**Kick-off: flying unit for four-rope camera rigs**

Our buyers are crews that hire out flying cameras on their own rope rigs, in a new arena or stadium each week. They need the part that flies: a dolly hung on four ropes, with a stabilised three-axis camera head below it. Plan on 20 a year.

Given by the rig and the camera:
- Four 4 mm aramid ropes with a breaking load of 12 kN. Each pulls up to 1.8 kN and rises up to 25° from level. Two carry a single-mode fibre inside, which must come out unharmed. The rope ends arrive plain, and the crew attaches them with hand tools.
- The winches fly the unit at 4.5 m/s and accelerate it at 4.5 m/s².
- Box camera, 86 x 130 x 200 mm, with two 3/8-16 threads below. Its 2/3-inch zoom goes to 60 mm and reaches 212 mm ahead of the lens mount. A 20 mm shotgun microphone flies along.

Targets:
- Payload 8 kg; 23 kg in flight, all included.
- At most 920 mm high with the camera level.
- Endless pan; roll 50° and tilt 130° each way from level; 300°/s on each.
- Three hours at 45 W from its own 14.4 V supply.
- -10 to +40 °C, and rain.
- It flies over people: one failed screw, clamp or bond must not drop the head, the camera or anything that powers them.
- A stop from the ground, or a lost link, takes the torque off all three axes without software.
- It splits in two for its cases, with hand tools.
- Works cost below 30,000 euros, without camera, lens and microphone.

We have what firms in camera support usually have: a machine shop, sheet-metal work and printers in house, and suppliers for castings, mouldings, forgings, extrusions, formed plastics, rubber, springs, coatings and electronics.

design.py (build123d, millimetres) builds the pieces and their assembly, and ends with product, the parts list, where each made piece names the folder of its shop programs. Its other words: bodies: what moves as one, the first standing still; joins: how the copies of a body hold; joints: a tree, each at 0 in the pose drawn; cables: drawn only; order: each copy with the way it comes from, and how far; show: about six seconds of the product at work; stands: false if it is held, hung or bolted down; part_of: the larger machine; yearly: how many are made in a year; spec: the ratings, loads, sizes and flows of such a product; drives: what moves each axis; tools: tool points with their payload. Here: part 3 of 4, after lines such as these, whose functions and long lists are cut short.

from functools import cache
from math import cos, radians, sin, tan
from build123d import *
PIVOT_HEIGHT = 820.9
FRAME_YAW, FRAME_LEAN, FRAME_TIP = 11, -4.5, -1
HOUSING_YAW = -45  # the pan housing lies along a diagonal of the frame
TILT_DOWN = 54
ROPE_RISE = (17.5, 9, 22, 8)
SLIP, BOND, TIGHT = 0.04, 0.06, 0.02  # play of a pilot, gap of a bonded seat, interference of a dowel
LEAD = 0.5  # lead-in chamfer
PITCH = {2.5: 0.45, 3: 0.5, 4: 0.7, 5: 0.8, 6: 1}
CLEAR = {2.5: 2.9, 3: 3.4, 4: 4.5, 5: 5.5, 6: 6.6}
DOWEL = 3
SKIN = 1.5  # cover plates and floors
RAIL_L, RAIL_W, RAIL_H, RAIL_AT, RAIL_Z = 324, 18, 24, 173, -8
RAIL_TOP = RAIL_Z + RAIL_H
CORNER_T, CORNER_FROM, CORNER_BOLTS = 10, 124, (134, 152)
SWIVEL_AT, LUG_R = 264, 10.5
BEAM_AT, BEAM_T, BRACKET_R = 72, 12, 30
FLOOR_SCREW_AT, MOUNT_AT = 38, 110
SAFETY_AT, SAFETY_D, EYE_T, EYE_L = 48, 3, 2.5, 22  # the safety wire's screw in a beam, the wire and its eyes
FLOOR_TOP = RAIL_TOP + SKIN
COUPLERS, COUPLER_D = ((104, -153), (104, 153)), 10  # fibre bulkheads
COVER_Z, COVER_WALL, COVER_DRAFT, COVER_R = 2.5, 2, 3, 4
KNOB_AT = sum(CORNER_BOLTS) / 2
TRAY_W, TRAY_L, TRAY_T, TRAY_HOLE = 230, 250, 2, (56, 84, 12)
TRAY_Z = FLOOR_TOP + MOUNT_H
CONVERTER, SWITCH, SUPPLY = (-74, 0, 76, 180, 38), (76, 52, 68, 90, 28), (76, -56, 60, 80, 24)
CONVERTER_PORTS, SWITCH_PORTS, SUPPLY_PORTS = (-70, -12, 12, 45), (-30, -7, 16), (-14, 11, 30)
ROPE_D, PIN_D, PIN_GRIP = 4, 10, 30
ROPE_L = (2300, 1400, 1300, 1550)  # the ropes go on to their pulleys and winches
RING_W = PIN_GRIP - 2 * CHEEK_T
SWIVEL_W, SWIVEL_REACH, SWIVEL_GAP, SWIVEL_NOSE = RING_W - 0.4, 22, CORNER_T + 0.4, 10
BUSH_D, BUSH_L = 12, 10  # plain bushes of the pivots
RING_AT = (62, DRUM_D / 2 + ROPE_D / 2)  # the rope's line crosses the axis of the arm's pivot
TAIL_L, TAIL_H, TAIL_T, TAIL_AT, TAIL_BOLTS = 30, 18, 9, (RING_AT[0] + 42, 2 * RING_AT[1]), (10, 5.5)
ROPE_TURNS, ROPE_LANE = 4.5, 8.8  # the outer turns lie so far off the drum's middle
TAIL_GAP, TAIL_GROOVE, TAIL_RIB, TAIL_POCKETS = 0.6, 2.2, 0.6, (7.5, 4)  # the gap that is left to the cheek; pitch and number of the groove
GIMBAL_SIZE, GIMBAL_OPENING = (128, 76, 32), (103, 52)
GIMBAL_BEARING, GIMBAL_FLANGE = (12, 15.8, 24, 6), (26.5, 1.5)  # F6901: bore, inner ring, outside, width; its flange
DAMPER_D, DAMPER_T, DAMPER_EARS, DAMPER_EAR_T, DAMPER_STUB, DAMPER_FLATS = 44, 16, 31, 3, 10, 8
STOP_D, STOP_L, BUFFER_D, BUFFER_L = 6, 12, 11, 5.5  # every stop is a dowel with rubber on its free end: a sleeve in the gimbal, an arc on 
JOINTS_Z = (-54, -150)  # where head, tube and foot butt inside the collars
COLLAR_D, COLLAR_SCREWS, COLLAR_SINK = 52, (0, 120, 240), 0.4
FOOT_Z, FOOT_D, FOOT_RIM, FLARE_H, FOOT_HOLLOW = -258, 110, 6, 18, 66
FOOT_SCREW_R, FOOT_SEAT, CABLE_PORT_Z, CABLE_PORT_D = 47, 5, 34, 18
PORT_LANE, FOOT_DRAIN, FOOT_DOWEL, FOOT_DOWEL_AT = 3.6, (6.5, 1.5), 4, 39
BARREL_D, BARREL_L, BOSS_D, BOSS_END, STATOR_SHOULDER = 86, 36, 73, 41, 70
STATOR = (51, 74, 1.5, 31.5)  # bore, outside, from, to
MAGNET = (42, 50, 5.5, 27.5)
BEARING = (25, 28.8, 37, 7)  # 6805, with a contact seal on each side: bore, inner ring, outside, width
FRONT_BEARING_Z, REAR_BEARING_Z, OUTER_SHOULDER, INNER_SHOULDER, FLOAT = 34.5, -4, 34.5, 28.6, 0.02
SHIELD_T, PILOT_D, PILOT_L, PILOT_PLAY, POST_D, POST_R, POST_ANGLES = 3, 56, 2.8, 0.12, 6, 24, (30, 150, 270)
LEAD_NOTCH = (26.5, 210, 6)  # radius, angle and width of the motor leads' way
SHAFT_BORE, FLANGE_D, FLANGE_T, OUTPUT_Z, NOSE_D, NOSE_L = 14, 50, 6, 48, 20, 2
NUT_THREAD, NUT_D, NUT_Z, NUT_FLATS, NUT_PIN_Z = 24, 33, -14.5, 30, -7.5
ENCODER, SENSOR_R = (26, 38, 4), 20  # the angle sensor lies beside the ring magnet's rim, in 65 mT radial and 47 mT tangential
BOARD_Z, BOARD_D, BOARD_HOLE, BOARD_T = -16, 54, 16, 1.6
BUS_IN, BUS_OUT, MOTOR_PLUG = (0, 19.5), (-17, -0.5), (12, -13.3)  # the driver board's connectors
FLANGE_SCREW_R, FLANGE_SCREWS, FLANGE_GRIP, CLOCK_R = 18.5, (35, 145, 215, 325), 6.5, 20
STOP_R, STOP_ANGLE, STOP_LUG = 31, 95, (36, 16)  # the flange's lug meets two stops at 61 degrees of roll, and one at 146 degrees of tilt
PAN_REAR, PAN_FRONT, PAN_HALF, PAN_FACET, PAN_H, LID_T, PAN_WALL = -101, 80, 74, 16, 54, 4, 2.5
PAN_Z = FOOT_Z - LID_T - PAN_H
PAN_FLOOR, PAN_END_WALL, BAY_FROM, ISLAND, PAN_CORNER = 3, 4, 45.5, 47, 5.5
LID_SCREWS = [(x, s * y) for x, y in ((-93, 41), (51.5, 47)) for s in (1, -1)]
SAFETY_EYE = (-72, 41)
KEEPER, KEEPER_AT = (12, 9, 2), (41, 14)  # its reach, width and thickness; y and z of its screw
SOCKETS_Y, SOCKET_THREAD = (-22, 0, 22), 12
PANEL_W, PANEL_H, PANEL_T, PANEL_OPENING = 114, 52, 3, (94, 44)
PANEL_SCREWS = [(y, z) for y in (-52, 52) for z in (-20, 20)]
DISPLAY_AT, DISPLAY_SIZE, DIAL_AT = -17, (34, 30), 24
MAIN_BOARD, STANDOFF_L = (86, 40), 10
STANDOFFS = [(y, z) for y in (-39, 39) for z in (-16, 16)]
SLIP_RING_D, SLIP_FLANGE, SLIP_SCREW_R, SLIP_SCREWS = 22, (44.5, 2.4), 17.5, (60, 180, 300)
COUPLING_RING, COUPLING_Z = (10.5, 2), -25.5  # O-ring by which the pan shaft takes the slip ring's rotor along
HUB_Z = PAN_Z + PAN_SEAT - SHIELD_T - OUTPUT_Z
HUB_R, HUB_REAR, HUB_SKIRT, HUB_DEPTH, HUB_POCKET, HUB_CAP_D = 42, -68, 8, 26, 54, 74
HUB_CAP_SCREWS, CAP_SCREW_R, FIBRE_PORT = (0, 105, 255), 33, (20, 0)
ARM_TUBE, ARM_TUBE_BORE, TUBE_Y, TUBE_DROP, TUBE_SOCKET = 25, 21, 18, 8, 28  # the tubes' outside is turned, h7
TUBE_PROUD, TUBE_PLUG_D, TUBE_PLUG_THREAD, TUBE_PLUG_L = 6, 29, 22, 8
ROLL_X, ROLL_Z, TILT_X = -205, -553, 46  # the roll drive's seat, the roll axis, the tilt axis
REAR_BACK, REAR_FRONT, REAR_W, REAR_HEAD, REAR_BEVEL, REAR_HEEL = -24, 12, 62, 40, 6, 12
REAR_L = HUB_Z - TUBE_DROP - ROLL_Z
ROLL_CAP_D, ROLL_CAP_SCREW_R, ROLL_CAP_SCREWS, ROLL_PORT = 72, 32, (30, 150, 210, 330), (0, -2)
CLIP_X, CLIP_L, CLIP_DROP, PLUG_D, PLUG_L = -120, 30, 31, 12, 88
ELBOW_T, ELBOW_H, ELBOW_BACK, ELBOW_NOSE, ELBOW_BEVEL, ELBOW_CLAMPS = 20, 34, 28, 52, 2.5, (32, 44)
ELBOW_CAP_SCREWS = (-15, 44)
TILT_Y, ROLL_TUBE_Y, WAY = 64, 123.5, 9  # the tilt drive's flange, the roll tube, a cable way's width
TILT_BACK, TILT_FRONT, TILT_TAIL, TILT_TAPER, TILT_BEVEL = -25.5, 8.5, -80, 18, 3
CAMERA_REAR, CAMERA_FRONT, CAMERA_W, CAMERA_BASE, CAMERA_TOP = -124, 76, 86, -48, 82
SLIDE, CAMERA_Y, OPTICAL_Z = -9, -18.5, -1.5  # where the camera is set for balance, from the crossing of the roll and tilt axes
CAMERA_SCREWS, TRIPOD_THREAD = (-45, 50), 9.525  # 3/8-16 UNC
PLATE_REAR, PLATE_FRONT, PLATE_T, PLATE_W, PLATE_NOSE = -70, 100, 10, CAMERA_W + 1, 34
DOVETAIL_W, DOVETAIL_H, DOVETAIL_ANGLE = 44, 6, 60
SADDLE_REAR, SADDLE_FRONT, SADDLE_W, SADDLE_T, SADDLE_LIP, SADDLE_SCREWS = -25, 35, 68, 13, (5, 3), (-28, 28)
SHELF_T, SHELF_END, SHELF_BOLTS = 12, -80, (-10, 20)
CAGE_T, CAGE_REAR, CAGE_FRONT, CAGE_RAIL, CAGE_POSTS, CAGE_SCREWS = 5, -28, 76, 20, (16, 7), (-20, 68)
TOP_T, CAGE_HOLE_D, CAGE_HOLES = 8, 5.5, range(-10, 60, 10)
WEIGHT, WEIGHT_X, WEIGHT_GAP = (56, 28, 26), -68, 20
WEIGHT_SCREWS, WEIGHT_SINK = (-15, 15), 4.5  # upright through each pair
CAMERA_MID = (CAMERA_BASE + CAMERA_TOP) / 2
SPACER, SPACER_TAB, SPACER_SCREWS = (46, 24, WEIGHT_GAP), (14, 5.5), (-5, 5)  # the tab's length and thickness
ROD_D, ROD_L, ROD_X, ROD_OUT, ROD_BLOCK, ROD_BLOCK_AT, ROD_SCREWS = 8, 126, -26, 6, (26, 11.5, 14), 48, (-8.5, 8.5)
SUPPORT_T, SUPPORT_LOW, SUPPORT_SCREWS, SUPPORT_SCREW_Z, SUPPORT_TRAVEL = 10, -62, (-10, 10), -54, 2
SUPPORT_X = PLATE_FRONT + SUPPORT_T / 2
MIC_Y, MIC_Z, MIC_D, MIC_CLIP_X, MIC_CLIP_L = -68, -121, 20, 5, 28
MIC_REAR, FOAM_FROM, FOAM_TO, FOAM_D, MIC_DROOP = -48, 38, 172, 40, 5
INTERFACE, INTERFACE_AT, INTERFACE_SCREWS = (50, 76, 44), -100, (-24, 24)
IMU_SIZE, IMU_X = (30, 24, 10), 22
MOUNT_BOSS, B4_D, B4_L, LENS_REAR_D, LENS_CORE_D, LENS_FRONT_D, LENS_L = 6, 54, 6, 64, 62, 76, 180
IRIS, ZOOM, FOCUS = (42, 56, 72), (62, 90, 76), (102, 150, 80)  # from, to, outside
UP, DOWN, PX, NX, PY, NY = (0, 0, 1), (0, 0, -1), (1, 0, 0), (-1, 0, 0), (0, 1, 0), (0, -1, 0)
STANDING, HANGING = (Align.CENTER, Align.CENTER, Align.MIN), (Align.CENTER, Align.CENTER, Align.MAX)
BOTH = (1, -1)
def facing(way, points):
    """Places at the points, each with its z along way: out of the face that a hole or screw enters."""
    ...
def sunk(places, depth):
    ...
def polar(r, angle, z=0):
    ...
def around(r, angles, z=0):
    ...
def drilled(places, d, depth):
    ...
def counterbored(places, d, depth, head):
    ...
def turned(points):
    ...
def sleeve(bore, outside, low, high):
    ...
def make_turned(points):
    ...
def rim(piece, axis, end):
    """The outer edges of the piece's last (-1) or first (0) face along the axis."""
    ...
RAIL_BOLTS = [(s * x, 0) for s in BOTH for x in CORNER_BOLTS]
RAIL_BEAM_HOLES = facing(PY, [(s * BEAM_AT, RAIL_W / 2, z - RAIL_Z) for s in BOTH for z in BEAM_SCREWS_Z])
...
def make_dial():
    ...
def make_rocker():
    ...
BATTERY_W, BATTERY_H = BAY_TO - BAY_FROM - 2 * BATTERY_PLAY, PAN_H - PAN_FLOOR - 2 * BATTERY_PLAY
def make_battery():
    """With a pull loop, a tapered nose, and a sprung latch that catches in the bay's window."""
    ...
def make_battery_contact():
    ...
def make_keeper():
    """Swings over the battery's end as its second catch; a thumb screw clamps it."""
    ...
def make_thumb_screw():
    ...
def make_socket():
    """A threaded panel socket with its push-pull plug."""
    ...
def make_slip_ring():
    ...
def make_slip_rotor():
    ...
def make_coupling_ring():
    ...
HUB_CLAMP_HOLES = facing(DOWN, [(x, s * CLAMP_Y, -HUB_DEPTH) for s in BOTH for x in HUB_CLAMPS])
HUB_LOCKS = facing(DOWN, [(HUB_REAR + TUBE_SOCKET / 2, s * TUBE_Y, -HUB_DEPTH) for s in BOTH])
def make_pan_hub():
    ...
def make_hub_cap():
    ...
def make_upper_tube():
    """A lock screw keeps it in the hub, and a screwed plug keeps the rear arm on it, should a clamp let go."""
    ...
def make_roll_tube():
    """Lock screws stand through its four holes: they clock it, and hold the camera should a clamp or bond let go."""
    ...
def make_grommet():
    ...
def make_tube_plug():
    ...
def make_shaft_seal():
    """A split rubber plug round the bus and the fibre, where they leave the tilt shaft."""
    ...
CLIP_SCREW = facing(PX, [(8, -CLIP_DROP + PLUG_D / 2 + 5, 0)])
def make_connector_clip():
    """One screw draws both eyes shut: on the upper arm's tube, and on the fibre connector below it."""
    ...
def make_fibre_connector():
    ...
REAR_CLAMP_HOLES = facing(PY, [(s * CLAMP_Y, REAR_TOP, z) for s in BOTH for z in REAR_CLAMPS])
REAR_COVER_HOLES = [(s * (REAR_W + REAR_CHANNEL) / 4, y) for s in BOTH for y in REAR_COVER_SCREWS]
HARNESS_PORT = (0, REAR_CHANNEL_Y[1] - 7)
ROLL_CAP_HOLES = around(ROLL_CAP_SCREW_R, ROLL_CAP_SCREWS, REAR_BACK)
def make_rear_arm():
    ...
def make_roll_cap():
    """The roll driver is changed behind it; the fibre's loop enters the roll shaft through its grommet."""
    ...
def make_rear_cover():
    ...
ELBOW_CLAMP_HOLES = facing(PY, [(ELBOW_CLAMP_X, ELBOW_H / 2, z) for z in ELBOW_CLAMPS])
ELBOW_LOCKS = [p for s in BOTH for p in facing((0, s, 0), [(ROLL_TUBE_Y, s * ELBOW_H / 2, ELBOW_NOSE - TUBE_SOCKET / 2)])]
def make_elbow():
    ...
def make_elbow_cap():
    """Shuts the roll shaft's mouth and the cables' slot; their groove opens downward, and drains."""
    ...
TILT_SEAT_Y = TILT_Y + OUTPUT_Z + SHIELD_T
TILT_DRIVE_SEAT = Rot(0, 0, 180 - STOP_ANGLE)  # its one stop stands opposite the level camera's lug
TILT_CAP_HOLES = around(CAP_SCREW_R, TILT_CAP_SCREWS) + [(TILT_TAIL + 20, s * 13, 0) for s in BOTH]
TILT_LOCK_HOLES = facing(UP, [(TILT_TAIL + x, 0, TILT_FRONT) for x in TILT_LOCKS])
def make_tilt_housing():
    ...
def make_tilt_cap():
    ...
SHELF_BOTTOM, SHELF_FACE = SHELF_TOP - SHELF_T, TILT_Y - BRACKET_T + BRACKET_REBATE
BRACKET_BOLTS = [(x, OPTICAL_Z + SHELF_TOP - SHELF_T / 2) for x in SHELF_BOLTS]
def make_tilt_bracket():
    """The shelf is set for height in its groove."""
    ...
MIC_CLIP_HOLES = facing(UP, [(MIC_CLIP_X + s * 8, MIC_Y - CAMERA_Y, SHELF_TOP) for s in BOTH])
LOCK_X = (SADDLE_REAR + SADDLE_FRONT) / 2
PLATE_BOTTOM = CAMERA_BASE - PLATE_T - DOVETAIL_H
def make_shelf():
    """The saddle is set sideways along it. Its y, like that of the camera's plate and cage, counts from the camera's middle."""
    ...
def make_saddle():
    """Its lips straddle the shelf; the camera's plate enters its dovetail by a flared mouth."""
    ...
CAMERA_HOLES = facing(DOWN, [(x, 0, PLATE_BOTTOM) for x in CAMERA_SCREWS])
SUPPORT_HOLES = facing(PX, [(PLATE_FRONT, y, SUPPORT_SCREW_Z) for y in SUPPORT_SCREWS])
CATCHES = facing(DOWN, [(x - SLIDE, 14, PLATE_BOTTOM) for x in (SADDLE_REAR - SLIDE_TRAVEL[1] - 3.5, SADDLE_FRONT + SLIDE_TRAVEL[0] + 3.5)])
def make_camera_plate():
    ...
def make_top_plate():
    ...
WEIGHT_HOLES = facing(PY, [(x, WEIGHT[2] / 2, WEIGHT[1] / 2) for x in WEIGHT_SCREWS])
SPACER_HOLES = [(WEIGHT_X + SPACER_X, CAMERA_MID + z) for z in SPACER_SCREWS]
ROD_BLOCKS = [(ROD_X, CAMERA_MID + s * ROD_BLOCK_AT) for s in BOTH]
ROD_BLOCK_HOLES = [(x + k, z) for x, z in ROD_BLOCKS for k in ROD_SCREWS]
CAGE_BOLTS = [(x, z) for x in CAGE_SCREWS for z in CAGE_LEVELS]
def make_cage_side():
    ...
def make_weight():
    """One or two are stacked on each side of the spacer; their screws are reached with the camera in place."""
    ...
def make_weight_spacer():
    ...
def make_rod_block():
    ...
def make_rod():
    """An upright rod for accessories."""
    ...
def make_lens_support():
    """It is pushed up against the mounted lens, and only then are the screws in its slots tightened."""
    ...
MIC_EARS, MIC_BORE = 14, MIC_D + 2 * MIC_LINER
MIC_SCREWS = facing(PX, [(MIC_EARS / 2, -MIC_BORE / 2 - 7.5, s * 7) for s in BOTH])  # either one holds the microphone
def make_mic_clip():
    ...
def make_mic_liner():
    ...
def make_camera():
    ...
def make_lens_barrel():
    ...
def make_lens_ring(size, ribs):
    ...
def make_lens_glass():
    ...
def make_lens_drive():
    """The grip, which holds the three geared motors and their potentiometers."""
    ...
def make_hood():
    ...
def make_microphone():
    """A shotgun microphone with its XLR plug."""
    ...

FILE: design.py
def make_windscreen():
    with BuildPart() as foam:
        turned([(MIC_D, FOAM_FROM), (FOAM_D, FOAM_FROM), (FOAM_D, FOAM_TO), (0, FOAM_TO), (0, FOAM_TO - 12), (MIC_D, FOAM_TO - 12)])
        fillet(rim(foam, Axis.Z, -1), 10)
        fillet(rim(foam, Axis.Z, 0), 4)
    return foam.part


def make_interface_box():
    """Hands out the camera's, lens's and sensor's power and control; it hangs under the camera's tail."""
    length, width, height = INTERFACE
    with BuildPart() as box:
        Box(length, width, height, align=HANGING)
        fillet(box.edges().filter_by(Axis.Y), 4)
        with Locations(*facing(NX, [(-length / 2, 0, -height / 2)]), *facing(PX, [(length / 2, y, -height / 2) for y in (-28, -12)]), *facing(PY, [(0, width / 2, -height / 2)])):
            Cylinder(5, 8, align=STANDING)
        counterbored(facing(DOWN, [(0, y, -height) for y in INTERFACE_SCREWS]), 4, height, height - 24)
    return box.part


def make_inertial_sensor():
    with BuildPart() as sensor:
        Box(*IMU_SIZE, align=STANDING)
        fillet(sensor.edges().filter_by(Axis.Z), 3)
        drilled(facing(UP, [(s * 10, 0, IMU_SIZE[2]) for s in BOTH]), CLEAR[3], IMU_SIZE[2])
    return sensor.part


# Standard parts

def socket_head(section, across, top, depth):
    with BuildPart() as screw:
        turned(section)
        with BuildSketch(Plane.XY.offset(top)) as key:
            RegularPolygon(across / 2, 6, major_radius=False)
        extrude(key.sketch, amount=-depth, mode=Mode.SUBTRACT)
    return screw.part


@cache
def cap_screw(d, length):
    head, key = {2.5: (4.5, 2), 3: (5.5, 2.5), 4: (7, 3), 5: (8.5, 4)}[d]
    return socket_head([(0, -length), (d, -length, 0.12 * d), (d, 0), (head, 0), (head, d, 0.09 * d), (0, d)], key, d, 0.55 * d)


@cache
def button_screw(d, length):
    head, high = 1.9 * d, 0.55 * d
    return socket_head([(0, -length), (d, -length, 0.12 * d), (d, 0), (head, 0), (head, 0.15 * high), (0.9 * head, 0.4 * high), (0.45 * head, high), (0, high)], {3: 2, 4: 2.5, 5: 3}[d], high, 0.6 * high)


@cache
def countersunk_screw(d, length):
    return socket_head([(0, -length), (d, -length, 0.1 * d), (d, -0.62 * d), (2.24 * d, 0), (0, 0)], 2.5, 0, 1.8)


def camera_screw():
    return socket_head([(0, -18), (TRIPOD_THREAD, -18, 1), (TRIPOD_THREAD, 0), (16, 0), (16, 5, 1), (0, 5)], 5.5, 5, 3.5)


@cache
def nut(d, across, high, collar=0):
    with BuildPart() as piece:
        with BuildSketch():
            RegularPolygon(across / 2, 6, major_radius=False)
        extrude(amount=high)
        if collar:
            Cylinder(0.45 * across, high + collar, align=STANDING)
        drilled(facing(UP, [(0, 0, high + collar)]), d, high + collar)
    return piece.part


@cache
def dowel(d, length):
    return make_turned([(0, 0), (d, 0, d / 10), (d, length, d / 10), (0, length)])


def make_fibre_coupler():
    return make_turned([(0, -22), (5, -22), (9, -14), (9, -3), (15, -3), (15, 0), (COUPLER_D, 0), (COUPLER_D, 9), (8, 9), (5, 22), (0, 22)])


# Where the links stand

HEAD = Pos(0, 0, PIVOT_HEIGHT)
COLUMN = HEAD * Rot(0, 0, FRAME_YAW)
RING = COLUMN * Rot(0, FRAME_LEAN, 0)
FRAME = RING * Rot(FRAME_TIP, 0, 0)
SIDES = [FRAME * Rot(0, 0, 90 * k) for k in range(4)]
RAILS = [side * Pos(0, RAIL_AT, RAIL_Z) for side in SIDES]
BEAMS = [SIDES[k] * Pos(0, BEAM_AT, 0) for k in (3, 1)]
FLOORS = [SIDES[k] * Pos(0, 0, RAIL_TOP) for k in (0, 2)]
TRAY = FRAME * Pos(0, 0, TRAY_Z)
SWIVELS = [side * Rot(0, 0, 45) * Pos(SWIVEL_AT, 0, RAIL_Z + CORNER_T / 2) for side in SIDES]
ROPE_ARMS = [swivel * Pos(SWIVEL_REACH, 0, 0) * Rot(0, -rise, 0) * Rot(90, 0, 0) for swivel, rise in zip(SWIVELS, ROPE_RISE)]
ROPE_PINS = [p * Pos(0, 0, PIN_GRIP / 2) for p in SWIVELS + ROPE_ARMS]
GIMBAL_SEATS = [beam * BEAM_PIVOT for beam in BEAMS] + [RING * p for p in RING_PIVOTS]
GIMBAL_PINS = [RING * Rot(0, 0, a) * Pos(0, BEAM_AT, 0) * BEAM_PIVOT for a in (270, 90)] + [COLUMN * p for p in RING_PIVOTS]
COLLARS = [COLUMN * Pos(0, 0, z) for z in JOINTS_Z]
FOOT = COLUMN * Rot(0, 0, HOUSING_YAW) * Pos(0, 0, FOOT_Z)
BASE = FOOT * Pos(0, 0, PAN_Z - FOOT_Z)
FRONT = BASE * PANEL
HUB = HEAD * Pos(0, 0, HUB_Z)
FORWARD = Location(Plane((0, 0, 0), x_dir=PY, z_dir=PX))
SIDEWAYS = Location(Plane((0, 0, 0), x_dir=PX, z_dir=NY))
FLIP = Rot(180, 0, 0)
REAR_ARM = HEAD * Pos(ROLL_X, 0, ROLL_Z) * FORWARD
ELBOW = REAR_ARM * Pos(0, 0, SHIELD_T + OUTPUT_Z)
CLIP = HUB * Pos(CLIP_X, -TUBE_Y, -TUBE_DROP) * FORWARD
TILT_HOUSING = HEAD * Pos(TILT_X, TILT_SEAT_Y, ROLL_Z) * SIDEWAYS
CRADLE = HEAD * Pos(TILT_X, 0, ROLL_Z) * Rot(0, TILT_DOWN, 0)
BRACKET = CRADLE * Pos(0, TILT_Y, 0) * SIDEWAYS
SHELF = CRADLE * Pos(0, CAMERA_Y, OPTICAL_Z)
CAMERA = SHELF * Pos(SLIDE, 0, 0)
LENS = CAMERA * Pos(CAMERA_FRONT + MOUNT_BOSS, 0, 0) * FORWARD
MIC_CLIP = SHELF * Pos(MIC_CLIP_X, MIC_Y - CAMERA_Y, MIC_Z) * FORWARD
MIC = MIC_CLIP * Rot(MIC_DROOP, 0, 0) * Pos(0, 0, -12)
# The pan, roll and tilt drive: each one's barrel, and its shaft
DRIVES = [seat * Pos(0, 0, SHIELD_T) for seat in (BASE * PAN_DRIVE_SEAT, REAR_ARM, TILT_HOUSING * TILT_DRIVE_SEAT)]
FLANGES = [HUB * FLIP, ELBOW, BRACKET]
SHAFTS = sunk(FLANGES, OUTPUT_Z)
BOARDS = [drive * Pos(0, 0, BOARD_Z) * Rot(0, 180, 0) for drive in DRIVES]
MAIN = FRONT * Pos(0, 0, -STANDOFF_L) * FLIP
DRIVE_STOPS = [DRIVES[k] * Rot(0, 0, s * STOP_ANGLE) * Pos(0, 0, BOSS_END) for k, s in ((1, 1), (1, -1), (2, 1))]
SAFETY_EYES = [FRAME * Pos(BEAM_AT, SAFETY_AT, FLOOR_TOP) * Rot(0, 0, 135), FOOT * Pos(SAFETY_EYE) * Rot(0, 0, 45)]
TUBE_ENDS = [(s * TUBE_Y, REAR_L, REAR_BACK - TUBE_PROUD) for s in BOTH]
BALANCE_SCREWS = ([BRACKET * p for p in facing(DOWN, [(*p, 0) for p in BRACKET_BOLTS])]
                  + [SHELF * p for p in facing(DOWN, [(LOCK_X, y, SHELF_BOTTOM) for y in SADDLE_SCREWS])])


def on_cage(points, out=0):
    """Places on the near and then the far cage side's outer face, or so far out from it."""
    return [CAMERA * Location(Plane((x, s * (PLATE_W / 2 + CAGE_T + out), z), x_dir=PX, z_dir=(0, s, 0))) for s in (-1, 1) for x, z in points]


def each(places, spots):
    return [place * (spot if isinstance(spot, Location) else Pos(spot)) for place in places for spot in spots]


def copies(piece, places):
    return [place * piece for place in places]


LEAD_MOUNT = CAMERA * Location(Plane((INTERFACE_AT - 12, -INTERFACE[1] / 2, CAMERA_BASE - INTERFACE[2] / 2), x_dir=PX, z_dir=NY))  # for the microphone's lead
SPACERS = on_cage([(WEIGHT_X, CAMERA_MID)])
WEIGHTS = each(SPACERS, [Rot(0, 0, a) * Pos(0, WEIGHT_GAP / 2 + k * WEIGHT[2]) for a in (0, 180) for k in (0.5, 1.5)])

if __name__ == "__main__":
    bearings = [(0, 0, FRONT_BEARING_Z), (0, 0, REAR_BEARING_Z)]
    bush = make_turned([(PIN_D, 0), (BUSH_D + 2 * TIGHT, 0, LEAD), (BUSH_D + 2 * TIGHT, BUSH_L, LEAD), (PIN_D, BUSH_L)])
    assembly = Compound(children=[
        *copies(make_rail(), RAILS),  # Rail
        *copies(make_corner_plate(), each(SIDES, [(0, 0, RAIL_Z)])),  # Corner plate
        *copies(make_beam(), BEAMS),  # Beam
        *copies(dowel(DOWEL, 8), each(BEAMS, sunk(BEAM_DOWELS, 5))),  # Beam dowel
        *copies(cap_screw(4, 20), each(RAILS[::2], sunk(RAIL_BEAM_HOLES, 5))),  # Beam screw
        *copies(make_handle(), RAILS[::2]),  # Handle
        *copies(cap_screw(4, 25), each(RAILS[::2], sunk(RAIL_HANDLE_HOLES, 5))),  # Handle screw
        *copies(make_floor(), FLOORS),  # Floor
        *copies(button_screw(3, 8), each(FLOORS, [(BEAM_AT, s * FLOOR_SCREW_AT, SKIN) for s in BOTH])),  # Floor screw
        *copies(make_cover_post(), each(FLOORS, [(RAIL_AT, s * KNOB_AT, SKIN) for s in BOTH])),  # Cover post
        *copies(cap_screw(5, 35), each(RAILS, facing(DOWN, RAIL_BOLTS))),  # Corner bolt
        *copies(nut(5, 8, 4.7, 1.6), each(RAILS[::2], [(*p, RAIL_H + SKIN) for p in RAIL_BOLTS])),  # Corner nut
        *copies(make_fibre_coupler(), each(FLOORS[1:], COUPLERS)),  # Fibre coupler
        *copies(nut(10, 16, 5), each(FLOORS[1:], [(*p, SKIN) for p in COUPLERS])),  # Coupler nut
        *copies(make_rubber_mount(), each([FRAME], [(*p, FLOOR_TOP) for p in TRAY_MOUNTS])),  # Rubber mount
        TRAY * make_tray(),  # Tray-1
        *copies(button_screw(4, 8), each([TRAY], [(*p, TRAY_T) for p in TRAY_MOUNTS])),  # Tray screw
        TRAY * Pos(*CONVERTER[:2], TRAY_T) * make_unit(CONVERTER, CONVERTER_PORTS, BOTH),  # Fibre converter-1
        TRAY * Pos(*SWITCH[:2], TRAY_T) * make_unit(SWITCH, SWITCH_PORTS),  # Network switch-1
        TRAY * Pos(*SUPPLY[:2], TRAY_T) * make_unit(SUPPLY, SUPPLY_PORTS),  # DC converter-1
        *copies(button_screw(3, 8), each([TRAY], facing(DOWN, UNIT_FEET))),  # Unit screw
        FRAME * make_cover(),  # Cover-1
        *copies(make_knob(5, 10, 20), each([FRAME], KNOBS)),  # Cover knob
        *copies(button_screw(4, 10), each([FRAME], SKIRT_SCREWS)),  # Skirt screw
        *copies(nut(4, 7, 3.2, 1.8), each([FRAME], [p * FLIP for p in sunk(SKIRT_SCREWS, COVER_WALL)])),  # Skirt nut
        *copies(make_tie_mount(), each([FRAME], TIE_MOUNTS) + [LEAD_MOUNT]),  # Tie mount
        *copies(make_safety_eye(), SAFETY_EYES),  # Safety eye
        *copies(cap_screw(5, 16), sunk(SAFETY_EYES, -EYE_T)),  # Safety screw

        *copies(make_swivel(), SWIVELS),  # Swivel
        *copies(bush, sunk(SWIVELS, BUSH_L / 2) + each(ROPE_ARMS, [(0, 0, SWIVEL_W / 2 - BUSH_L), (0, 0, -SWIVEL_W / 2)])),  # Pivot bush
        *copies(make_rope_pin(), ROPE_PINS),  # Rope pin
        *copies(make_turned(sleeve(6.4, 12, 0, 1.6)), sunk(ROPE_PINS, PIN_GRIP + 1.6)),  # Pin washer
        *copies(nut(6, 10, 5.2, 1.8), each(sunk(ROPE_PINS, PIN_GRIP + 1.6), [FLIP])),  # Pin nut
        *copies(dowel(2, 10), each(ROPE_PINS, sunk([PIN_LOCK], 5))),  # Spring pin
        *copies(make_cheek(), each(ROPE_ARMS, [(0, 0, RING_W / 2), (0, 0, -PIN_GRIP / 2)])),  # Cheek
        *copies(make_rope_ring(), each(ROPE_ARMS, [RING_AT])),  # Rope ring
        *copies(button_screw(3, 10), each(ROPE_ARMS, [p for s in BOTH for p in facing((0, 0, s), [(*h, s * PIN_GRIP / 2) for h in RING_HOLES])])),  # Ring screw
        *copies(make_tail_clamp(), each(ROPE_ARMS, [(*TAIL_AT, RING_W / 2 - TAIL_GAP)])),  # Tail clamp
        *copies(button_screw(3, 12), each(ROPE_ARMS, [(*p, PIN_GRIP / 2) for p in TAIL_HOLES])),  # Tail screw

        RING * make_gimbal_ring(),  # Gimbal ring-1
        *copies(dowel(STOP_D, 16), each([RING], sunk(GIMBAL_STOPS, 16 - GIMBAL_STOP_OUT))),  # Gimbal stop
        *copies(make_turned(sleeve(STOP_D - 0.08, BUFFER_D, 0, BUFFER_L)), each([RING], sunk(GIMBAL_STOPS, BUFFER_L - GIMBAL_STOP_OUT))),  # Stop buffer
        *copies(make_pad(), [RING * Rot(0, 0, a) * Pos(GIMBAL_OPENING[0] / 2, 0, -GIMBAL_SIZE[2] / 2) for a in (0, 180)]),  # Stop pad
        *copies(make_flanged_ring(), sunk(GIMBAL_SEATS, GIMBAL_BEARING[3])),  # Gimbal bearing outer
        *copies(make_inner_ring(GIMBAL_BEARING), sunk(GIMBAL_PINS, GIMBAL_BEARING[3])),  # Gimbal bearing inner
        *copies(make_gimbal_pin(), GIMBAL_PINS),  # Gimbal pin
        *copies(cap_screw(4, 25), each([RING], RING_CROSS_SCREWS) + each([COLUMN], HEAD_CROSS_SCREWS)),  # Cross screw
        *copies(make_damper_case(), GIMBAL_SEATS),  # Damper case
        *copies(make_damper_rotor(), GIMBAL_PINS),  # Damper rotor
        *copies(button_screw(4, 10), each(GIMBAL_SEATS, [(s * DAMPER_EARS, 0, DAMPER_EAR_T) for s in BOTH])),  # Damper screw
        COLUMN * make_column_head(),  # Column head-1
        COLLARS[0] * Pos(0, 0, -TUBE_HALF) * make_column_tube(),  # Column tube-1
        *copies(make_collar(), COLLARS),  # Collar
        *copies(countersunk_screw(4, 10), each(COLLARS, sunk(COLLAR_HOLES, COLLAR_SINK))),  # Collar screw
        FOOT * make_column_foot(),  # Column foot-1
        FOOT * CABLE_PORT[0] * make_port_bush(),  # Port bush-1
        *copies(cap_screw(5, 20), each([FOOT * Pos(0, 0, FOOT_SEAT)], FOOT_SCREWS)),  # Foot screw

        *copies(dowel(FOOT_DOWEL, 16), each([FOOT * Pos(0, 0, -LID_T - 7)], FOOT_DOWELS)),  # Foot dowel

        BASE * make_pan_housing(),  # Pan housing-1
        BASE * Pos(0, 0, PAN_H) * make_pan_lid(),  # Pan lid-1
        *copies(button_screw(3, 10), each([FOOT], LID_SCREWS)),  # Lid screw
        FOOT * make_slip_ring(),  # Slip ring case-1
        FOOT * make_slip_rotor(),  # Slip ring rotor-1
        FOOT * Pos(0, 0, COUPLING_Z) * make_coupling_ring(),  # Coupling ring-1
        *copies(button_screw(3, 6), each([FOOT], around(SLIP_SCREW_R, SLIP_SCREWS, SLIP_FLANGE[1]))),  # Slip ring screw
        *copies(make_battery(), [BASE * Pos(PAN_REAR, s * BAY_Y, PAN_FLOOR + BATTERY_H / 2) * Rot(90 - 90 * s, 0, 0) for s in BOTH]),  # Battery
        *copies(make_battery_contact(), each([BASE], CONTACTS)),  # Battery contact
        *copies(button_screw(3, 8), each([BASE], CONTACT_SCREWS)),  # Contact screw
        *copies(make_keeper(), each([BASE], KEEPERS)),  # Battery keeper
        *copies(make_thumb_screw(), each([BASE], sunk(KEEPERS, -KEEPER[2]))),  # Keeper screw
        *copies(make_socket(), each([BASE], SOCKETS)),  # Socket
        BASE * ROCKER.location * make_rocker(),  # Power switch-1
        FRONT * make_front_panel(),  # Front panel-1
        *copies(button_screw(3, 8), each([FRONT], [(*p, PANEL_T) for p in PANEL_SCREWS])),  # Panel screw
        FRONT * Pos(DISPLAY_AT, 0) * make_display(),  # Display-1
        FRONT * Pos(DIAL_AT, 0) * make_dial_encoder(),  # Dial encoder-1
        FRONT * Pos(DIAL_AT, 0, PANEL_T) * nut(10, 16, 5),  # Dial nut-1
        FRONT * Pos(DIAL_AT, 0) * make_dial(),  # Dial-1
        *copies(make_turned(sleeve(3, 4.2, 0, PANEL_T + STANDOFF_L)), each([FRONT], facing(DOWN, [(*p, PANEL_T) for p in STANDOFFS]))),  # Standoff
        MAIN * make_main_board(),  # Main board-1
        *copies(button_screw(3, 6), each([FRONT], facing(DOWN, [(*p, -STANDOFF_L - BOARD_T) for p in STANDOFFS]))),  # Main board screw

        *copies(make_barrel(), DRIVES),  # Barrel
        *copies(make_end_shield(), DRIVES),  # End shield
        *copies(make_turned(sleeve(LEAD_NOTCH[2] - 1, LEAD_NOTCH[2] - BOND, -SHIELD_T, 0)), each(DRIVES, [polar(*LEAD_NOTCH[:2])])),  # Lead bush
        *copies(make_stator(), DRIVES),  # Stator
        *copies(make_outer_ring(BEARING), each(DRIVES, bearings)),  # Drive bearing outer
        *copies(make_inner_ring(BEARING), each(SHAFTS, bearings)),  # Drive bearing inner
        *copies(make_wave_spring(), sunk(DRIVES, -SPRING_Z)),  # Wave spring
        *copies(make_retaining_ring(), sunk(DRIVES, -RETAINER_Z)),  # Retaining ring
        *copies(make_drive_shaft(), SHAFTS),  # Drive shaft
        *copies(make_key(), each(SHAFTS, [KEY_SEAT.location])),  # Key
        *copies(make_rotor_hub(), each(SHAFTS, [Rot(0, 0, 180)])),  # Rotor hub
        *copies(make_turned(sleeve(*MAGNET)), SHAFTS),  # Rotor
        *copies(make_shaft_nut(), SHAFTS),  # Shaft nut
        *copies(dowel(DOWEL, 8), each(SHAFTS, sunk(NUT_PIN, 8.2))),  # Nut pin
        *copies(make_turned(sleeve(*ENCODER[:2], NUT_Z, NUT_Z + ENCODER[2])), SHAFTS),  # Encoder ring
        *copies(make_driver_board(), BOARDS),  # Driver board
        *copies(cap_screw(2.5, 6), each(DRIVES, sunk(BOARD_POSTS, -BOARD_T))),  # Board screw
        *copies(cap_screw(3, 45), each(DRIVES, DRIVE_HOLES)),  # Drive screw
        *copies(cap_screw(4, 12), each(FLANGES, around(FLANGE_SCREW_R, FLANGE_SCREWS, FLANGE_GRIP))),  # Flange screw
        *copies(dowel(DOWEL, 8), each(FLANGES, [(-CLOCK_R, 0, -5)])),  # Flange dowel
        *copies(dowel(STOP_D, STOP_L), each(DRIVE_STOPS, [(STOP_R, 0, BUFFER_L - STOP_L)])),  # Barrel pin
        *copies(make_drive_buffer(), DRIVE_STOPS),  # Drive buffer

        HUB * make_pan_hub(),  # Pan hub-1
        HUB * Pos(0, 0, -HUB_DEPTH - SKIN) * make_hub_cap(),  # Hub cap-1
        *copies(button_screw(3, 6), each([HUB], facing(DOWN, around(CAP_SCREW_R, HUB_CAP_SCREWS, -HUB_DEPTH - SKIN)))),  # Hub cap screw
        *copies(cap_screw(4, 25), each([HUB], sunk(HUB_CLAMP_HOLES, 4)) + each([ELBOW], sunk(ELBOW_CLAMP_HOLES, 4))),  # Clamp screw
        *copies(make_upper_tube(), each([REAR_ARM], TUBE_ENDS)),  # Upper tube
        *copies(make_tube_plug(), each([REAR_ARM], facing(DOWN, TUBE_ENDS))),  # Tube plug
        CLIP * make_connector_clip(),  # Connector clip-1
        CLIP * Pos(0, -CLIP_DROP, 0) * make_fibre_connector(),  # Fibre connector-1
        CLIP * CLIP_SCREW[0] * cap_screw(3, 20),  # Clip screw-1
        CLIP * sunk(CLIP_SCREW, 16)[0] * FLIP * nut(3, 5.5, 2.4, 1.4),  # Clip nut-1
        REAR_ARM * make_rear_arm(),  # Rear arm-1
        *copies(cap_screw(4, 25), each([REAR_ARM], sunk(REAR_CLAMP_HOLES, 5))),  # Rear clamp screw
        REAR_ARM * Pos(0, 0, REAR_BACK - SKIN) * make_roll_cap(),  # Roll cap-1
        *copies(button_screw(3, 6), each([REAR_ARM], sunk(facing(DOWN, ROLL_CAP_HOLES), -SKIN))),  # Roll cap screw
        REAR_ARM * Pos(0, 0, REAR_FRONT) * make_rear_cover(),  # Rear cover-1
        *copies(button_screw(3, 6), each([REAR_ARM], [(*p, REAR_FRONT + SKIN) for p in REAR_COVER_HOLES])),  # Rear cover screw
        *copies(make_grommet(), [HUB * Pos(*FIBRE_PORT, -HUB_DEPTH - SKIN), REAR_ARM * Pos(*HARNESS_PORT, REAR_FRONT), REAR_ARM * Pos(*ROLL_PORT, REAR_BACK - SKIN)]),  # Grommet
        ELBOW * make_elbow(),  # Elbow-1
        ELBOW * Pos(0, 0, ELBOW_T) * make_elbow_cap(),  # Elbow cap-1
        *copies(button_screw(3, 6), each([ELBOW], [(x, 0, ELBOW_T + SKIN) for x in ELBOW_CAP_SCREWS])),  # Elbow cap screw
        ELBOW * Pos(ROLL_TUBE_Y, 0, ELBOW_NOSE - TUBE_SOCKET) * make_roll_tube(),  # Roll tube-1
        TILT_HOUSING * make_tilt_housing(),  # Tilt housing-1
        *copies(button_screw(5, 10), each([ELBOW], ELBOW_LOCKS) + each([TILT_HOUSING], TILT_LOCK_HOLES) + each([HUB], HUB_LOCKS)),  # Lock screw
        TILT_HOUSING * Pos(0, 0, TILT_BACK - SKIN) * make_tilt_cap(),  # Tilt cap-1
        *copies(button_screw(3, 6), each([TILT_HOUSING], facing(DOWN, [(x, y, TILT_BACK - SKIN) for x, y, _ in TILT_CAP_HOLES]))),  # Tilt cap screw

        BRACKET * make_tilt_bracket(),  # Tilt bracket-1
        BRACKET * Pos(0, 0, NOSE_L + 0.5) * make_shaft_seal(),  # Shaft seal-1
        SHELF * make_shelf(),  # Shelf-1
        SHELF * make_saddle(),  # Saddle-1
        *copies(make_turned(sleeve(5.3, 10, 0, 1)), BALANCE_SCREWS),  # Shelf washer
        *copies(cap_screw(5, 20), sunk(BALANCE_SCREWS, -1)),  # Shelf bolt
        SHELF * Pos(LOCK_X, 0, PLATE_BOTTOM - 25) * FLIP * make_knob(6, 25, 24),  # Plate lock-1
        CAMERA * make_camera_plate(),  # Camera plate-1
        *copies(cap_screw(4, 8), each([CAMERA], CATCHES)),  # Safety catch
        CAMERA * make_camera(),  # Camera-1
        *copies(camera_screw(), each([CAMERA], sunk(CAMERA_HOLES, DOVETAIL_H))),  # Camera screw
        CAMERA * Pos(INTERFACE_AT, 0, CAMERA_BASE) * make_interface_box(),  # Interface box-1
        *copies(cap_screw(4, 30), each([CAMERA], facing(DOWN, [(INTERFACE_AT, y, CAMERA_BASE - 24) for y in INTERFACE_SCREWS]))),  # Interface screw
        CAMERA * Pos(0, 0, CAMERA_TOP) * make_top_plate(),  # Top plate-1
        CAMERA * Pos(IMU_X, 0, CAMERA_TOP + TOP_T) * make_inertial_sensor(),  # Inertial sensor-1
        *copies(cap_screw(3, 16), each([CAMERA], [(IMU_X + s * 10, 0, CAMERA_TOP + TOP_T + IMU_SIZE[2]) for s in BOTH])),  # Sensor screw
        *copies(make_cage_side(), [CAMERA * Pos(0, y, 0) * SIDEWAYS for y in (-PLATE_W / 2, PLATE_W / 2 + CAGE_T)]),  # Cage side
        *copies(button_screw(4, 12), on_cage(CAGE_BOLTS)),  # Cage screw
        *copies(make_weight(), WEIGHTS),  # Weight
        *copies(make_weight_spacer(), SPACERS),  # Weight spacer
        *copies(cap_screw(4, 55), each(WEIGHTS[1::2], sunk(WEIGHT_HOLES, WEIGHT_SINK))),  # Weight screw
        *copies(button_screw(4, 10), on_cage(SPACER_HOLES, SPACER_TAB[1])),  # Spacer screw
        *copies(make_rod_block(), on_cage(ROD_BLOCKS)),  # Rod block
        *copies(make_rod(), [CAMERA * Pos(ROD_X, s * (PLATE_W / 2 + CAGE_T + ROD_OUT), CAMERA_MID) for s in (-1, 1)]),  # Cage rod
        *copies(button_screw(4, 16), on_cage(ROD_BLOCK_HOLES, ROD_BLOCK[1])),  # Rod screw
        CAMERA * Pos(SUPPORT_X, 0, 0) * FORWARD * make_lens_support(),  # Lens support-1
        *copies(cap_screw(4, 20), each([CAMERA], sunk(SUPPORT_HOLES, -SUPPORT_T))),  # Support screw
        CAMERA * Pos(SUPPORT_X, 0, SUPPORT_LOW) * FLIP * cap_screw(4, 35),  # Lens screw-1
        LENS * make_lens_barrel(),  # Lens barrel-1
        LENS * make_lens_ring(IRIS, 48),  # Iris ring-1
        LENS * make_lens_ring(ZOOM, 40),  # Zoom ring-1
        LENS * make_lens_ring(FOCUS, 30),  # Focus ring-1
        LENS * make_lens_drive(),  # Lens drive-1
        LENS * make_lens_glass(),  # Front element-1
        LENS * make_hood(),  # Hood-1
        MIC_CLIP * make_mic_clip(),  # Microphone clip-1
        MIC_CLIP * Rot(MIC_DROOP, 0, 0) * make_mic_liner(),  # Clip liner-1
        *copies(make_turned(sleeve(3, 4.1, -5, 0)), each([SHELF], sunk(MIC_CLIP_HOLES, SHELF_T))),  # Clip insert
        *copies(cap_screw(3, 12), each([SHELF], sunk(MIC_CLIP_HOLES, 4))),  # Clip bolt
        *copies(cap_screw(3, 25), each([MIC_CLIP], MIC_SCREWS)),  # Microphone screw
        MIC_CLIP * sunk(MIC_SCREWS, MIC_EARS)[0] * FLIP * nut(3, 5.5, 2.4, 1.4),  # Clip nut-2
        MIC_CLIP * sunk(MIC_SCREWS, MIC_EARS)[1] * FLIP * nut(3, 5.5, 2.4, 1.4),  # Clip nut-3
        MIC * make_microphone(),  # Microphone-1
        MIC * make_windscreen(),  # Windscreen-1
    ])


def at(place, *point):
    return [round(v, 3) for v in (place * Pos(*point)).position]


def toward(place, way):
    return [round(v, 5) for v in ((place * Pos(Vector(way).normalized())).position - place.position)]


def named(piece, *numbers):
    return [f"{piece}-{n}" for n in numbers]


def first(piece, count):
    return named(piece, *range(1, count + 1))


def share(piece, count, k):
    """The copies of a piece that belong to the k-th drive or termination, which has count of them."""
    return named(piece, *range(count * k + 1, count * (k + 1) + 1))


def one(*pieces):
    return [f"{piece}-1" for piece in pieces]


def made(name, material, finish, **more):
    return {name: {"folder": name.lower().replace(" ", "_"), "material": material, "finish": finish, **more}}


def bought(name, what, **more):
    return {name: {"bought": what, **more}}


def thread(d, start, end, male=False, pitch=None):
    return {"male": male, "d": d, "pitch": pitch or PITCH[d], "from": list(start), "to": list(end)}


def unit_threads(unit):
    return [thread(3, (*p, 0), (*p, 8)) for p in unit_feet(unit)]


def hinge(name, on, moves, place, way=UP, **more):
    return {"name": name, "type": "hinge", "on": on, "moves": moves, "at": at(place, 0, 0, 0), "axis": toward(place, way), **more}


def put(names, place, way, travel):
    return {"put": [names] if isinstance(names, str) else names, "from": toward(place, way), "travel": travel}


def group(name, steps, place, way, travel):
    return [{"group": name, "steps": steps}, put("@" + name, place, way, travel)]


DRIVE_PINS = ((), (1, 2), (3,))  # the stops of the pan, roll and tilt drive


def drive_stops(k):
    return named("Barrel pin", *DRIVE_PINS[k]), named("Drive buffer", *DRIVE_PINS[k])


def drive_fixed(k):
    pieces = (("Barrel", 1), ("End shield", 1), ("Lead bush", 1), ("Stator", 1), ("Wave spring", 1), ("Drive bearing outer", 2), ("Retaining ring", 1),
              ("Driver board", 1), ("Board screw", 3), ("Drive screw", 6))
    return [n for piece, count in pieces for n in share(piece, count, k)] + sum(drive_stops(k), [])


def drive_turning(k):
    pieces = (("Drive shaft", 1), ("Key", 1), ("Rotor hub", 1), ("Rotor", 1), ("Shaft nut", 1), ("Nut pin", 1), ("Encoder ring", 1), ("Drive bearing inner", 2), ("Flange screw", 4), ("Flange dowel", 1))
    return [n for piece, count in pieces for n in share(piece, count, k)]


def drive_steps(k):
    """A drive is built on the bench, from its barrel; then six screws hold it to its link."""
    drive, shaft, n, name = DRIVES[k], SHAFTS[k], k + 1, ("pan", "roll", "tilt")[k]
    spindle = [{"put": [f"Drive shaft-{n}"]}, put([f"Drive bearing outer-{2 * n - 1}", f"Drive bearing inner-{2 * n - 1}"], drive, DOWN, 60),
               put(f"Key-{n}", shaft, NX, 6), put(f"Flange dowel-{n}", drive, UP, 10)]
    steps = [{"put": [f"Barrel-{n}"]}, *[put(names, drive, UP, 15) for names in drive_stops(k) if names], put(f"Wave spring-{n}", drive, UP, 15),
             *group(f"{name} shaft", spindle, drive, UP, 65),
             put(f"Stator-{n}", drive, DOWN, 50), put(f"Rotor hub-{n}", drive, DOWN, 55), put(f"Rotor-{n}", drive, DOWN, 50),
             put(f"End shield-{n}", drive, DOWN, 25), put(f"Lead bush-{n}", drive, DOWN, 20),
             put([f"Drive bearing outer-{2 * n}", f"Drive bearing inner-{2 * n}"], drive, DOWN, 22), put(f"Retaining ring-{n}", drive, DOWN, 15),
             put(f"Shaft nut-{n}", drive, DOWN, 15), put(f"Nut pin-{n}", shaft * NUT_PIN[0], UP, 25), put(f"Encoder ring-{n}", drive, DOWN, 10),
             put(f"Driver board-{n}", drive, DOWN, 10), put(share("Board screw", 3, k), drive, DOWN, 10)]
    return [*group(f"{name} drive", steps, drive, UP, 65), put(share("Drive screw", 6, k), drive, UP, 50)]


def pin_steps(n):
    place = ROPE_PINS[n - 1]
    return [put(f"Rope pin-{n}", place, UP, 48), put(f"Pin washer-{n}", place, DOWN, 15), put(f"Pin nut-{n}", place, DOWN, 15),
            put(f"Spring pin-{n}", place, PY, 12)]


def termination_steps(k):
    arm, n, screws = ROPE_ARMS[k], k + 1, share("Ring screw", 12, k)
    swivel = [{"put": [f"Swivel-{n}"]}, put(f"Pivot bush-{2 * n + 3}", arm, UP, 15), put(f"Pivot bush-{2 * n + 4}", arm, DOWN, 15)]
    steps = [{"put": [f"Cheek-{2 * n}"]}, put(f"Rope ring-{n}", arm, UP, 10), *group(f"swivel {n}", swivel, arm, UP, 30),
             put(f"Cheek-{2 * n - 1}", arm, UP, 10), put(f"Tail clamp-{n}", arm, PX, 35), put(screws[:6] + share("Tail screw", 6, k), arm, UP, 15),
             put(screws[6:], arm, DOWN, 15), *pin_steps(n + 4)]
    return [put(f"Pivot bush-{n}", SWIVELS[k], UP, 15), *group(f"termination {n}", steps, SWIVELS[k], PX, 30), *pin_steps(n)]


def pivot_steps(n):
    """The bearing is pressed onto its pin on the bench, by its inner ring; then a sleeve on its flange presses both into the seat."""
    place = GIMBAL_SEATS[n - 1]
    bench = [{"put": [f"Gimbal pin-{n}"]}, put([f"Gimbal bearing outer-{n}", f"Gimbal bearing inner-{n}"], place, DOWN, 25)]
    return group(f"pivot {n}", bench, place, UP, 25)


def damper_steps(n):
    place = GIMBAL_SEATS[n - 1]
    return [put(f"Cross screw-{n}", RING if n < 3 else COLUMN, UP, 30),
            put([f"Damper case-{n}", f"Damper rotor-{n}"], place, UP, 16), put(share("Damper screw", 2, n - 1), place, UP, 14)]


def beam_steps(k):
    """A beam takes its pivot and dowels on the bench; then the pin slides into the gimbal ring."""
    dowels = [put(name, BEAMS[k] * place, UP, 10) for name, place in zip(share("Beam dowel", 2, k), BEAM_DOWELS)]
    return [*group(f"beam {k + 1}", [{"put": [f"Beam-{k + 1}"]}, *pivot_steps(k + 1), *dowels], BEAMS[k], PY, 25), *damper_steps(k + 1)]


def collar_screws(k, end):
    """The three screws at a collar's upper (0) or lower (1) end."""
    return [put(f"Collar screw-{6 * k + 3 * end + i + 1}", COLLARS[k] * COLLAR_HOLES[i], UP, 14) for i in range(3)]


def cage_steps(k):
    out = (NY, PY)[k]
    rod = [{"put": [f"Cage rod-{k + 1}"]}, put(f"Rod block-{2 * k + 1}", CAMERA, UP, 25), put(f"Rod block-{2 * k + 2}", CAMERA, DOWN, 25)]
    stack = [{"put": [f"Weight spacer-{k + 1}"]}]
    for n in (2 * k, 2 * k + 1):
        stack += [put(names, WEIGHTS[2 * n], PY, 60) for names in (*share("Weight", 2, n), share("Weight screw", 2, n))]
    return [put(f"Cage side-{k + 1}", CAMERA, out, 20), put(share("Cage screw", 4, k), CAMERA, out, 15), *group(f"rod {k + 1}", rod, CAMERA, out, 15),
            *group(f"weights {k + 1}", stack, CAMERA, out, 30), put(share("Rod screw", 4, k) + share("Spacer screw", 2, k), CAMERA, out, 20)]


def cable(d, finish, *runs, bend=None):
    """Each run is a body, a place, and corners there. A corner is rounded as widely as its legs allow, up to bend."""
    bodies, corners = zip(*[(body, Vector(at(place, *p))) for body, place, *points in runs for p in points])
    legs = [b - a for a, b in zip(corners, corners[1:])]
    ways = [leg.normalized() for leg in legs]
    slopes = [0, *[tan(radians(a.get_angle(b)) / 2) + 1e-6 for a, b in zip(ways, ways[1:])], 0]
    through = [(bodies[0], corners[0], ways[0])]
    for k in range(1, len(legs)):
        r = min(bend or 1e3, *[legs[j].length / (slopes[j] + slopes[j + 1]) for j in (k - 1, k)])
        start, end = corners[k] - ways[k - 1] * r * slopes[k], corners[k] + ways[k] * r * slopes[k]
        crown = (ways[k - 1] - ways[k]).normalized() * r * (1 - (1 + slopes[k] ** 2) ** -0.5) if slopes[k] > 0.01 else Vector()
        for p, way in ((start, ways[k - 1]), ((start + end) / 2 + crown, (ways[k - 1] + ways[k]).normalized()), (end, ways[k])):
            if min((p - through[-1][1]).length, (p - corners[-1]).length) > 0.8:
                through.append((bodies[k], p, way))
    through.append((bodies[-1], corners[-1], ways[-1]))
    return {"d": d, "finish": finish, "through": [[body, [round(v, 2) for v in p], [round(v, 4) for v in way]] for body, p, way in through]}


def rope(k):
    """From the pulley's side, round the ring from cheek to cheek, and out through the tail clamp."""
    (x, r), angles = RING_AT, range(45, int(360 * ROPE_TURNS), 90)
    corners = [(x - r * 2**0.5 * sin(radians(a)), r - r * 2**0.5 * cos(radians(a)), ROPE_LANE * (2 * n / (len(angles) - 1) - 1)) for n, a in enumerate(angles)]
    return cable(ROPE_D, "white fabric", (f"rope arm {k + 1}", ROPE_ARMS[k], (ROPE_L[k], 0, -ROPE_LANE), *corners, TAIL_END), bend=r)


def port(unit, y, out=0):
    """A socket of a unit on the tray, or a point so far in front of it."""
    side = 1 if unit[0] < 0 else -1
    return unit[0] + side * (unit[2] / 2 + 8 + out), unit[1] + y, TRAY_T + unit[4] / 2


def plug(place, mouth, out=0):
    """The mouth of a flat connector on a board, or a point so far in front of it."""
    return place[0] + mouth[0] * (4.4 + out), place[1] + mouth[1] * (4.4 + out), BOARD_T + 1.9


def rope_fibre(k, loops, side):
    """The fibre is led out of the braid ahead of the tail clamp, passes behind it, hangs in slack loops, and runs back under the arm to its coupler in the floor."""
    x, y = COUPLERS[side < 0]
    out = [(RING_AT[0] + 4, TAIL_AT[1], ROPE_LANE), (RING_AT[0] + 11, TAIL_AT[1] + 2, ROPE_LANE), (RING_AT[0] + 24, TAIL_AT[1] + 3, -1), (TAIL_END[0], TAIL_AT[1] + 3, -1)]
    return cable(2.5, "white plastic", (f"rope arm {k + 1}", ROPE_ARMS[k], *out, *loops, (100, -2, 21), (52, -12, 23), (22, -42, 23)),
                 ("frame", FLOORS[1], (x + 62, y * 1.1, -62), (x, y, -48), (x, y, -22)))


def coupler_patch(side):
    x, y = COUPLERS[side < 0]
    end = (CONVERTER[0], side * (CONVERTER[3] / 2 + 8), TRAY_T + CONVERTER[4] / 2)
    return cable(2, "yellow plastic", ("frame", FLOORS[1], (x, y, 22), (x, y, end[2] + TRAY_Z - RAIL_TOP)), ("frame", TRAY, (end[0], end[1] + side * 22, end[2]), end))


def cord(k, height):
    """An elastic cord between two neighbouring rings keeps them upright while the ropes are slack."""
    ends = [(f"rope arm {n % 4 + 1}", ROPE_ARMS[n % 4], (RING_AT[0] - 30, RING_AT[1] + height, z)) for n, z in ((k, -PIN_GRIP / 2), (k + 1, PIN_GRIP / 2))]
    return cable(3, "white rubber", *ends)


def through_port(k):
    """Down the foot, and out through the k-th hole of its seal."""
    y, z = PORT_LANES[k]
    return (-z, y, CABLE_PORT_Z + 30), *[(x, y, CABLE_PORT_Z + z) for x in (-z, -15, -30, -44)]


def down_column(d, finish, unit, y, lane, socket, *loop):
    """From a unit on the tray, down the column, out of its foot, and round to a socket of the pan housing."""
    x, side, z = port(unit, y, 14)[0], SOCKETS_Y[socket], PAN_Z - FOOT_Z + PAN_H / 2
    return cable(d, finish, ("frame", TRAY, port(unit, y), port(unit, y, 14), (x / 3, lane[1], 0)), ("column", COLUMN, (*lane, 0), (*lane, JOINTS_Z[1])),
                 ("column", FOOT, *through_port((0, 2, 1)[socket]), (-70, side / 2, 15), (-115, side, 10), *loop, (PAN_REAR - 24, side, z)))


def safety_wire():
    """Steel wire rope from a beam to the pan housing: it catches the head should gimbal or column fail."""
    ends = [(EYE_L, 0, SAFETY_D), (EYE_L + 16, 0, SAFETY_D)]
    return cable(SAFETY_D, "stainless steel", ("frame", SAFETY_EYES[0], *ends), ("frame", TRAY, (12, 86, -14), (10, 78, 7), (2, 12, 7)),
                 ("column", COLUMN, (0, 10, 0), (0, 10, JOINTS_Z[1])), ("column", FOOT, *through_port(3), (-50, 30, 36), (-42, 62, 32)), ("column", SAFETY_EYES[1], *ends[::-1]))


def to_socket(d, finish, socket, *start):
    """From the main board, over the pan driver, to a socket's back."""
    y, high = SOCKETS_Y[socket], PAN_H - 4
    lane = (-17, 15.5, 20)[socket]
    return cable(d, finish, ("column", MAIN, *start), ("column", BASE, (30, lane, high), (-46, lane, high), (-66, y, PAN_H / 2), (PAN_REAR + 12, y, PAN_H / 2)))


def upright(place, height):
    return *place, BOARD_T + height


def motor_lead(k, phase):
    """From the winding, through the end shield and the board's notch, to its contact in the motor's plug."""
    x, y, z = plug(MOTOR_PLUG, PX)
    notch = Vector(polar(LEAD_NOTCH[0], 180 - LEAD_NOTCH[1])) + Vector(polar(1.5 * phase, 60))
    return cable(1.4, ("black plastic", "red plastic", "blue plastic")[phase], (DRIVE_BODIES[k], BOARDS[k], (notch.X, notch.Y, BOARD_Z - STATOR[2]), (notch.X, notch.Y, z), (x, y + 2 * phase - 1, z)))


def into_shaft(k):
    """The bus leaves a driver board toward the axis, and turns into the hollow shaft."""
    return DRIVE_BODIES[k], BOARDS[k], plug(BUS_OUT, PX), (1, 2, BOARD_T + 3.8)


DRIVE_BODIES = ("column", "pan arm", "roll arm")
TAIL_END = (TAIL_AT[0] + TAIL_L / 2 + 6, TAIL_AT[1], (RING_W - TAIL_GAP - TAIL_GROOVE) / 2)
ROTOR_END, HUB_WAY = FOOT_Z - 30 - HUB_Z, -TUBE_DROP - 9
PLUG_Z, BOX_Z, BOX_FRONT = -TUBE_DROP - CLIP_DROP, CAMERA_BASE - INTERFACE[2] / 2, INTERFACE_AT + INTERFACE[0] / 2 + 8
CAMERA_BACK, AXIS_X, AXIS_Z = CAMERA_REAR - 12, -SLIDE, -OPTICAL_Z
AL, AL_HARD, AL_SHEET, STAINLESS = "aluminium 6061-T6", "aluminium 7075-T6", "aluminium 5052-H32", "stainless steel 303"
BUFFER_RUBBER = "rubber PU"  # sheet of 95 Shore A
SILVER, GREY, DARK, RED = "#b4b6b8 anodised aluminium", "#84878c anodised aluminium", "#3c3e42 anodised aluminium", "#d81e28 anodised aluminium"
MOTOR = "frameless brushless torque motor 74 x 30, 14.4 V, 3.7 ohm, 1 N m at 1.8 A, 2 N m at 3.6 A peak"
ZOOM_LENS = "2/3-inch B4 broadcast zoom lens 14 x 4.3 with iris, zoom and focus servo drive, 12 V"
DAMPER = "rotary vane damper 44 mm, 8 N m s/rad, 100 degrees"
FLANGED_BEARING = "flanged ball bearing F6901-2RS, 12 x 24 x 6"
SLIP_RING = "capsule slip ring 22 mm, 6 x 10 A, with a plug-in single-mode fibre rotary joint"

SCREWS = {"ISO4762 M2.5x6": ["Board screw"], "ISO4762 M3x12": ["Clip bolt"], "ISO4762 M3x16": ["Sensor screw"], "ISO4762 M3x20": ["Clip screw"], "ISO4762 M3x25": ["Microphone screw"],
          "ISO4762 M3x45": ["Drive screw"], "ISO4762 M4x8": ["Safety catch"], "ISO4762 M4x12": ["Flange screw"], "ISO4762 M4x55": ["Weight screw"],
          "ISO4762 M4x20": ["Beam screw", "Support screw"], "ISO4762 M4x25": ["Handle screw", "Clamp screw", "Rear clamp screw", "Cross screw"],
          "ISO4762 M4x30": ["Interface screw"], "ISO4762 M4x35": ["Lens screw"], "ISO4762 M5x16": ["Safety screw"], "ISO4762 M5x20": ["Foot screw", "Shelf bolt"],
          "ISO4762 M5x35": ["Corner bolt"], "ISO10642 M4x10": ["Collar screw"],
          "ISO7380 M3x6": ["Slip ring screw", "Main board screw", "Hub cap screw", "Rear cover screw", "Roll cap screw", "Elbow cap screw", "Tilt cap screw"],
          "ISO7380 M3x8": ["Floor screw", "Unit screw", "Contact screw", "Panel screw"], "ISO7380 M3x10": ["Ring screw", "Lid screw"], "ISO7380 M3x12": ["Tail screw"],
          "ISO7380 M4x8": ["Tray screw"], "ISO7380 M4x10": ["Damper screw", "Skirt screw", "Spacer screw"], "ISO7380 M4x12": ["Cage screw"], "ISO7380 M4x16": ["Rod screw"],
          "ISO7380 M5x10": ["Lock screw"], "ISO10511 M3": ["Clip nut"], "ISO10511 M4": ["Skirt nut"], "ISO7040 M5": ["Corner nut"], "ISO7040 M6": ["Pin nut"],
          "ISO7089 M5": ["Shelf washer"], "ISO7089 M6": ["Pin washer"], "ISO4035 M10x0.75": ["Coupler nut", "Dial nut"], "STANDOFF M3x13": ["Standoff"],
          "ISO2338 3x8": ["Flange dowel", "Beam dowel", "Nut pin"], "ISO2338 4x16": ["Foot dowel"], "ORING 10.5x2": ["Coupling ring"], "BEARING 6805": ["Drive bearing outer", "Drive bearing inner"]}

product = {
    "name": "Four-rope flying camera dolly with stabilised head",
    "yearly": 20,
    "part_of": "cable camera rig with four ground winches and four corner pulleys",
    "stands": False,
    "pieces": {
        **made("Rail", AL, SILVER), **made("Corner plate", AL_HARD, SILVER), **made("Beam", AL, SILVER), **made("Floor", AL_SHEET, SILVER),
        **made("Cover post", AL, SILVER), **made("Tray", AL_SHEET, SILVER), **made("Cover", "ABS", "#9a9da0 plastic"),
        **made("Swivel", AL_HARD, GREY), **made("Rope pin", "stainless steel 17-4PH", "stainless steel"), **made("Cheek", AL_HARD, SILVER),
        **made("Rope ring", AL, SILVER), **made("Tail clamp", AL, SILVER),
        **made("Gimbal ring", AL, GREY), **made("Gimbal pin", STAINLESS, "stainless steel"),
        **made("Column head", AL, DARK), **made("Column tube", AL, DARK), **made("Collar", AL, RED), **made("Column foot", AL, DARK),
        **made("Pan housing", AL, SILVER), **made("Pan lid", AL, SILVER), **made("Front panel", AL, GREY), **made("Battery keeper", AL_SHEET, DARK),
        **made("Main board", "FR4", "green"), **made("Driver board", "FR4", "green"),
        **made("Barrel", AL, DARK), **made("End shield", AL, DARK), **made("Rotor hub", AL, SILVER), **made("Drive buffer", BUFFER_RUBBER, "black rubber"),
        **made("Drive shaft", AL_HARD, GREY, threads=[thread(NUT_THREAD, (0, 0, NUT_Z), (0, 0, REAR_BEARING_Z - 1.5), True, 1)]),
        **made("Shaft nut", STAINLESS, "stainless steel", threads=[thread(NUT_THREAD, (0, 0, NUT_Z), (0, 0, REAR_BEARING_Z), False, 1)]),
        **made("Pan hub", AL, DARK), **made("Hub cap", AL_SHEET, DARK), **made("Connector clip", "PA12", "grey plastic"),
        **made("Upper tube", AL, GREY, threads=[thread(TUBE_PLUG_THREAD, (0, 0, 0), (0, 0, TUBE_PLUG_L + 2), False, 1)]),
        **made("Tube plug", AL, GREY, threads=[thread(TUBE_PLUG_THREAD, (0, 0, -TUBE_PLUG_L), (0, 0, -2), True, 1)]),
        **made("Rear arm", AL, GREY), **made("Rear cover", AL_SHEET, GREY), **made("Roll cap", AL_SHEET, GREY), **made("Elbow", AL, GREY), **made("Roll tube", AL, GREY),
        **made("Elbow cap", AL_SHEET, GREY), **made("Tilt housing", AL, GREY), **made("Tilt cap", AL_SHEET, GREY),
        **made("Tilt bracket", AL, GREY), **made("Shelf", AL, GREY), **made("Saddle", AL, GREY), **made("Camera plate", AL, GREY), **made("Top plate", AL, GREY),
        **made("Cage side", AL, DARK), **made("Rod block", AL, SILVER), **made("Cage rod", AL, SILVER),
        **made("Weight", "brass C360", "#efe6cf paint"), **made("Weight spacer", AL, GREY),
        **made("Lens support", AL, GREY), **made("Microphone clip", "PA12", "grey plastic"),
        **{name: {"bought": what} for what, names in SCREWS.items() for name in names},
        **bought("Clip insert", "INSERT M3x5"),
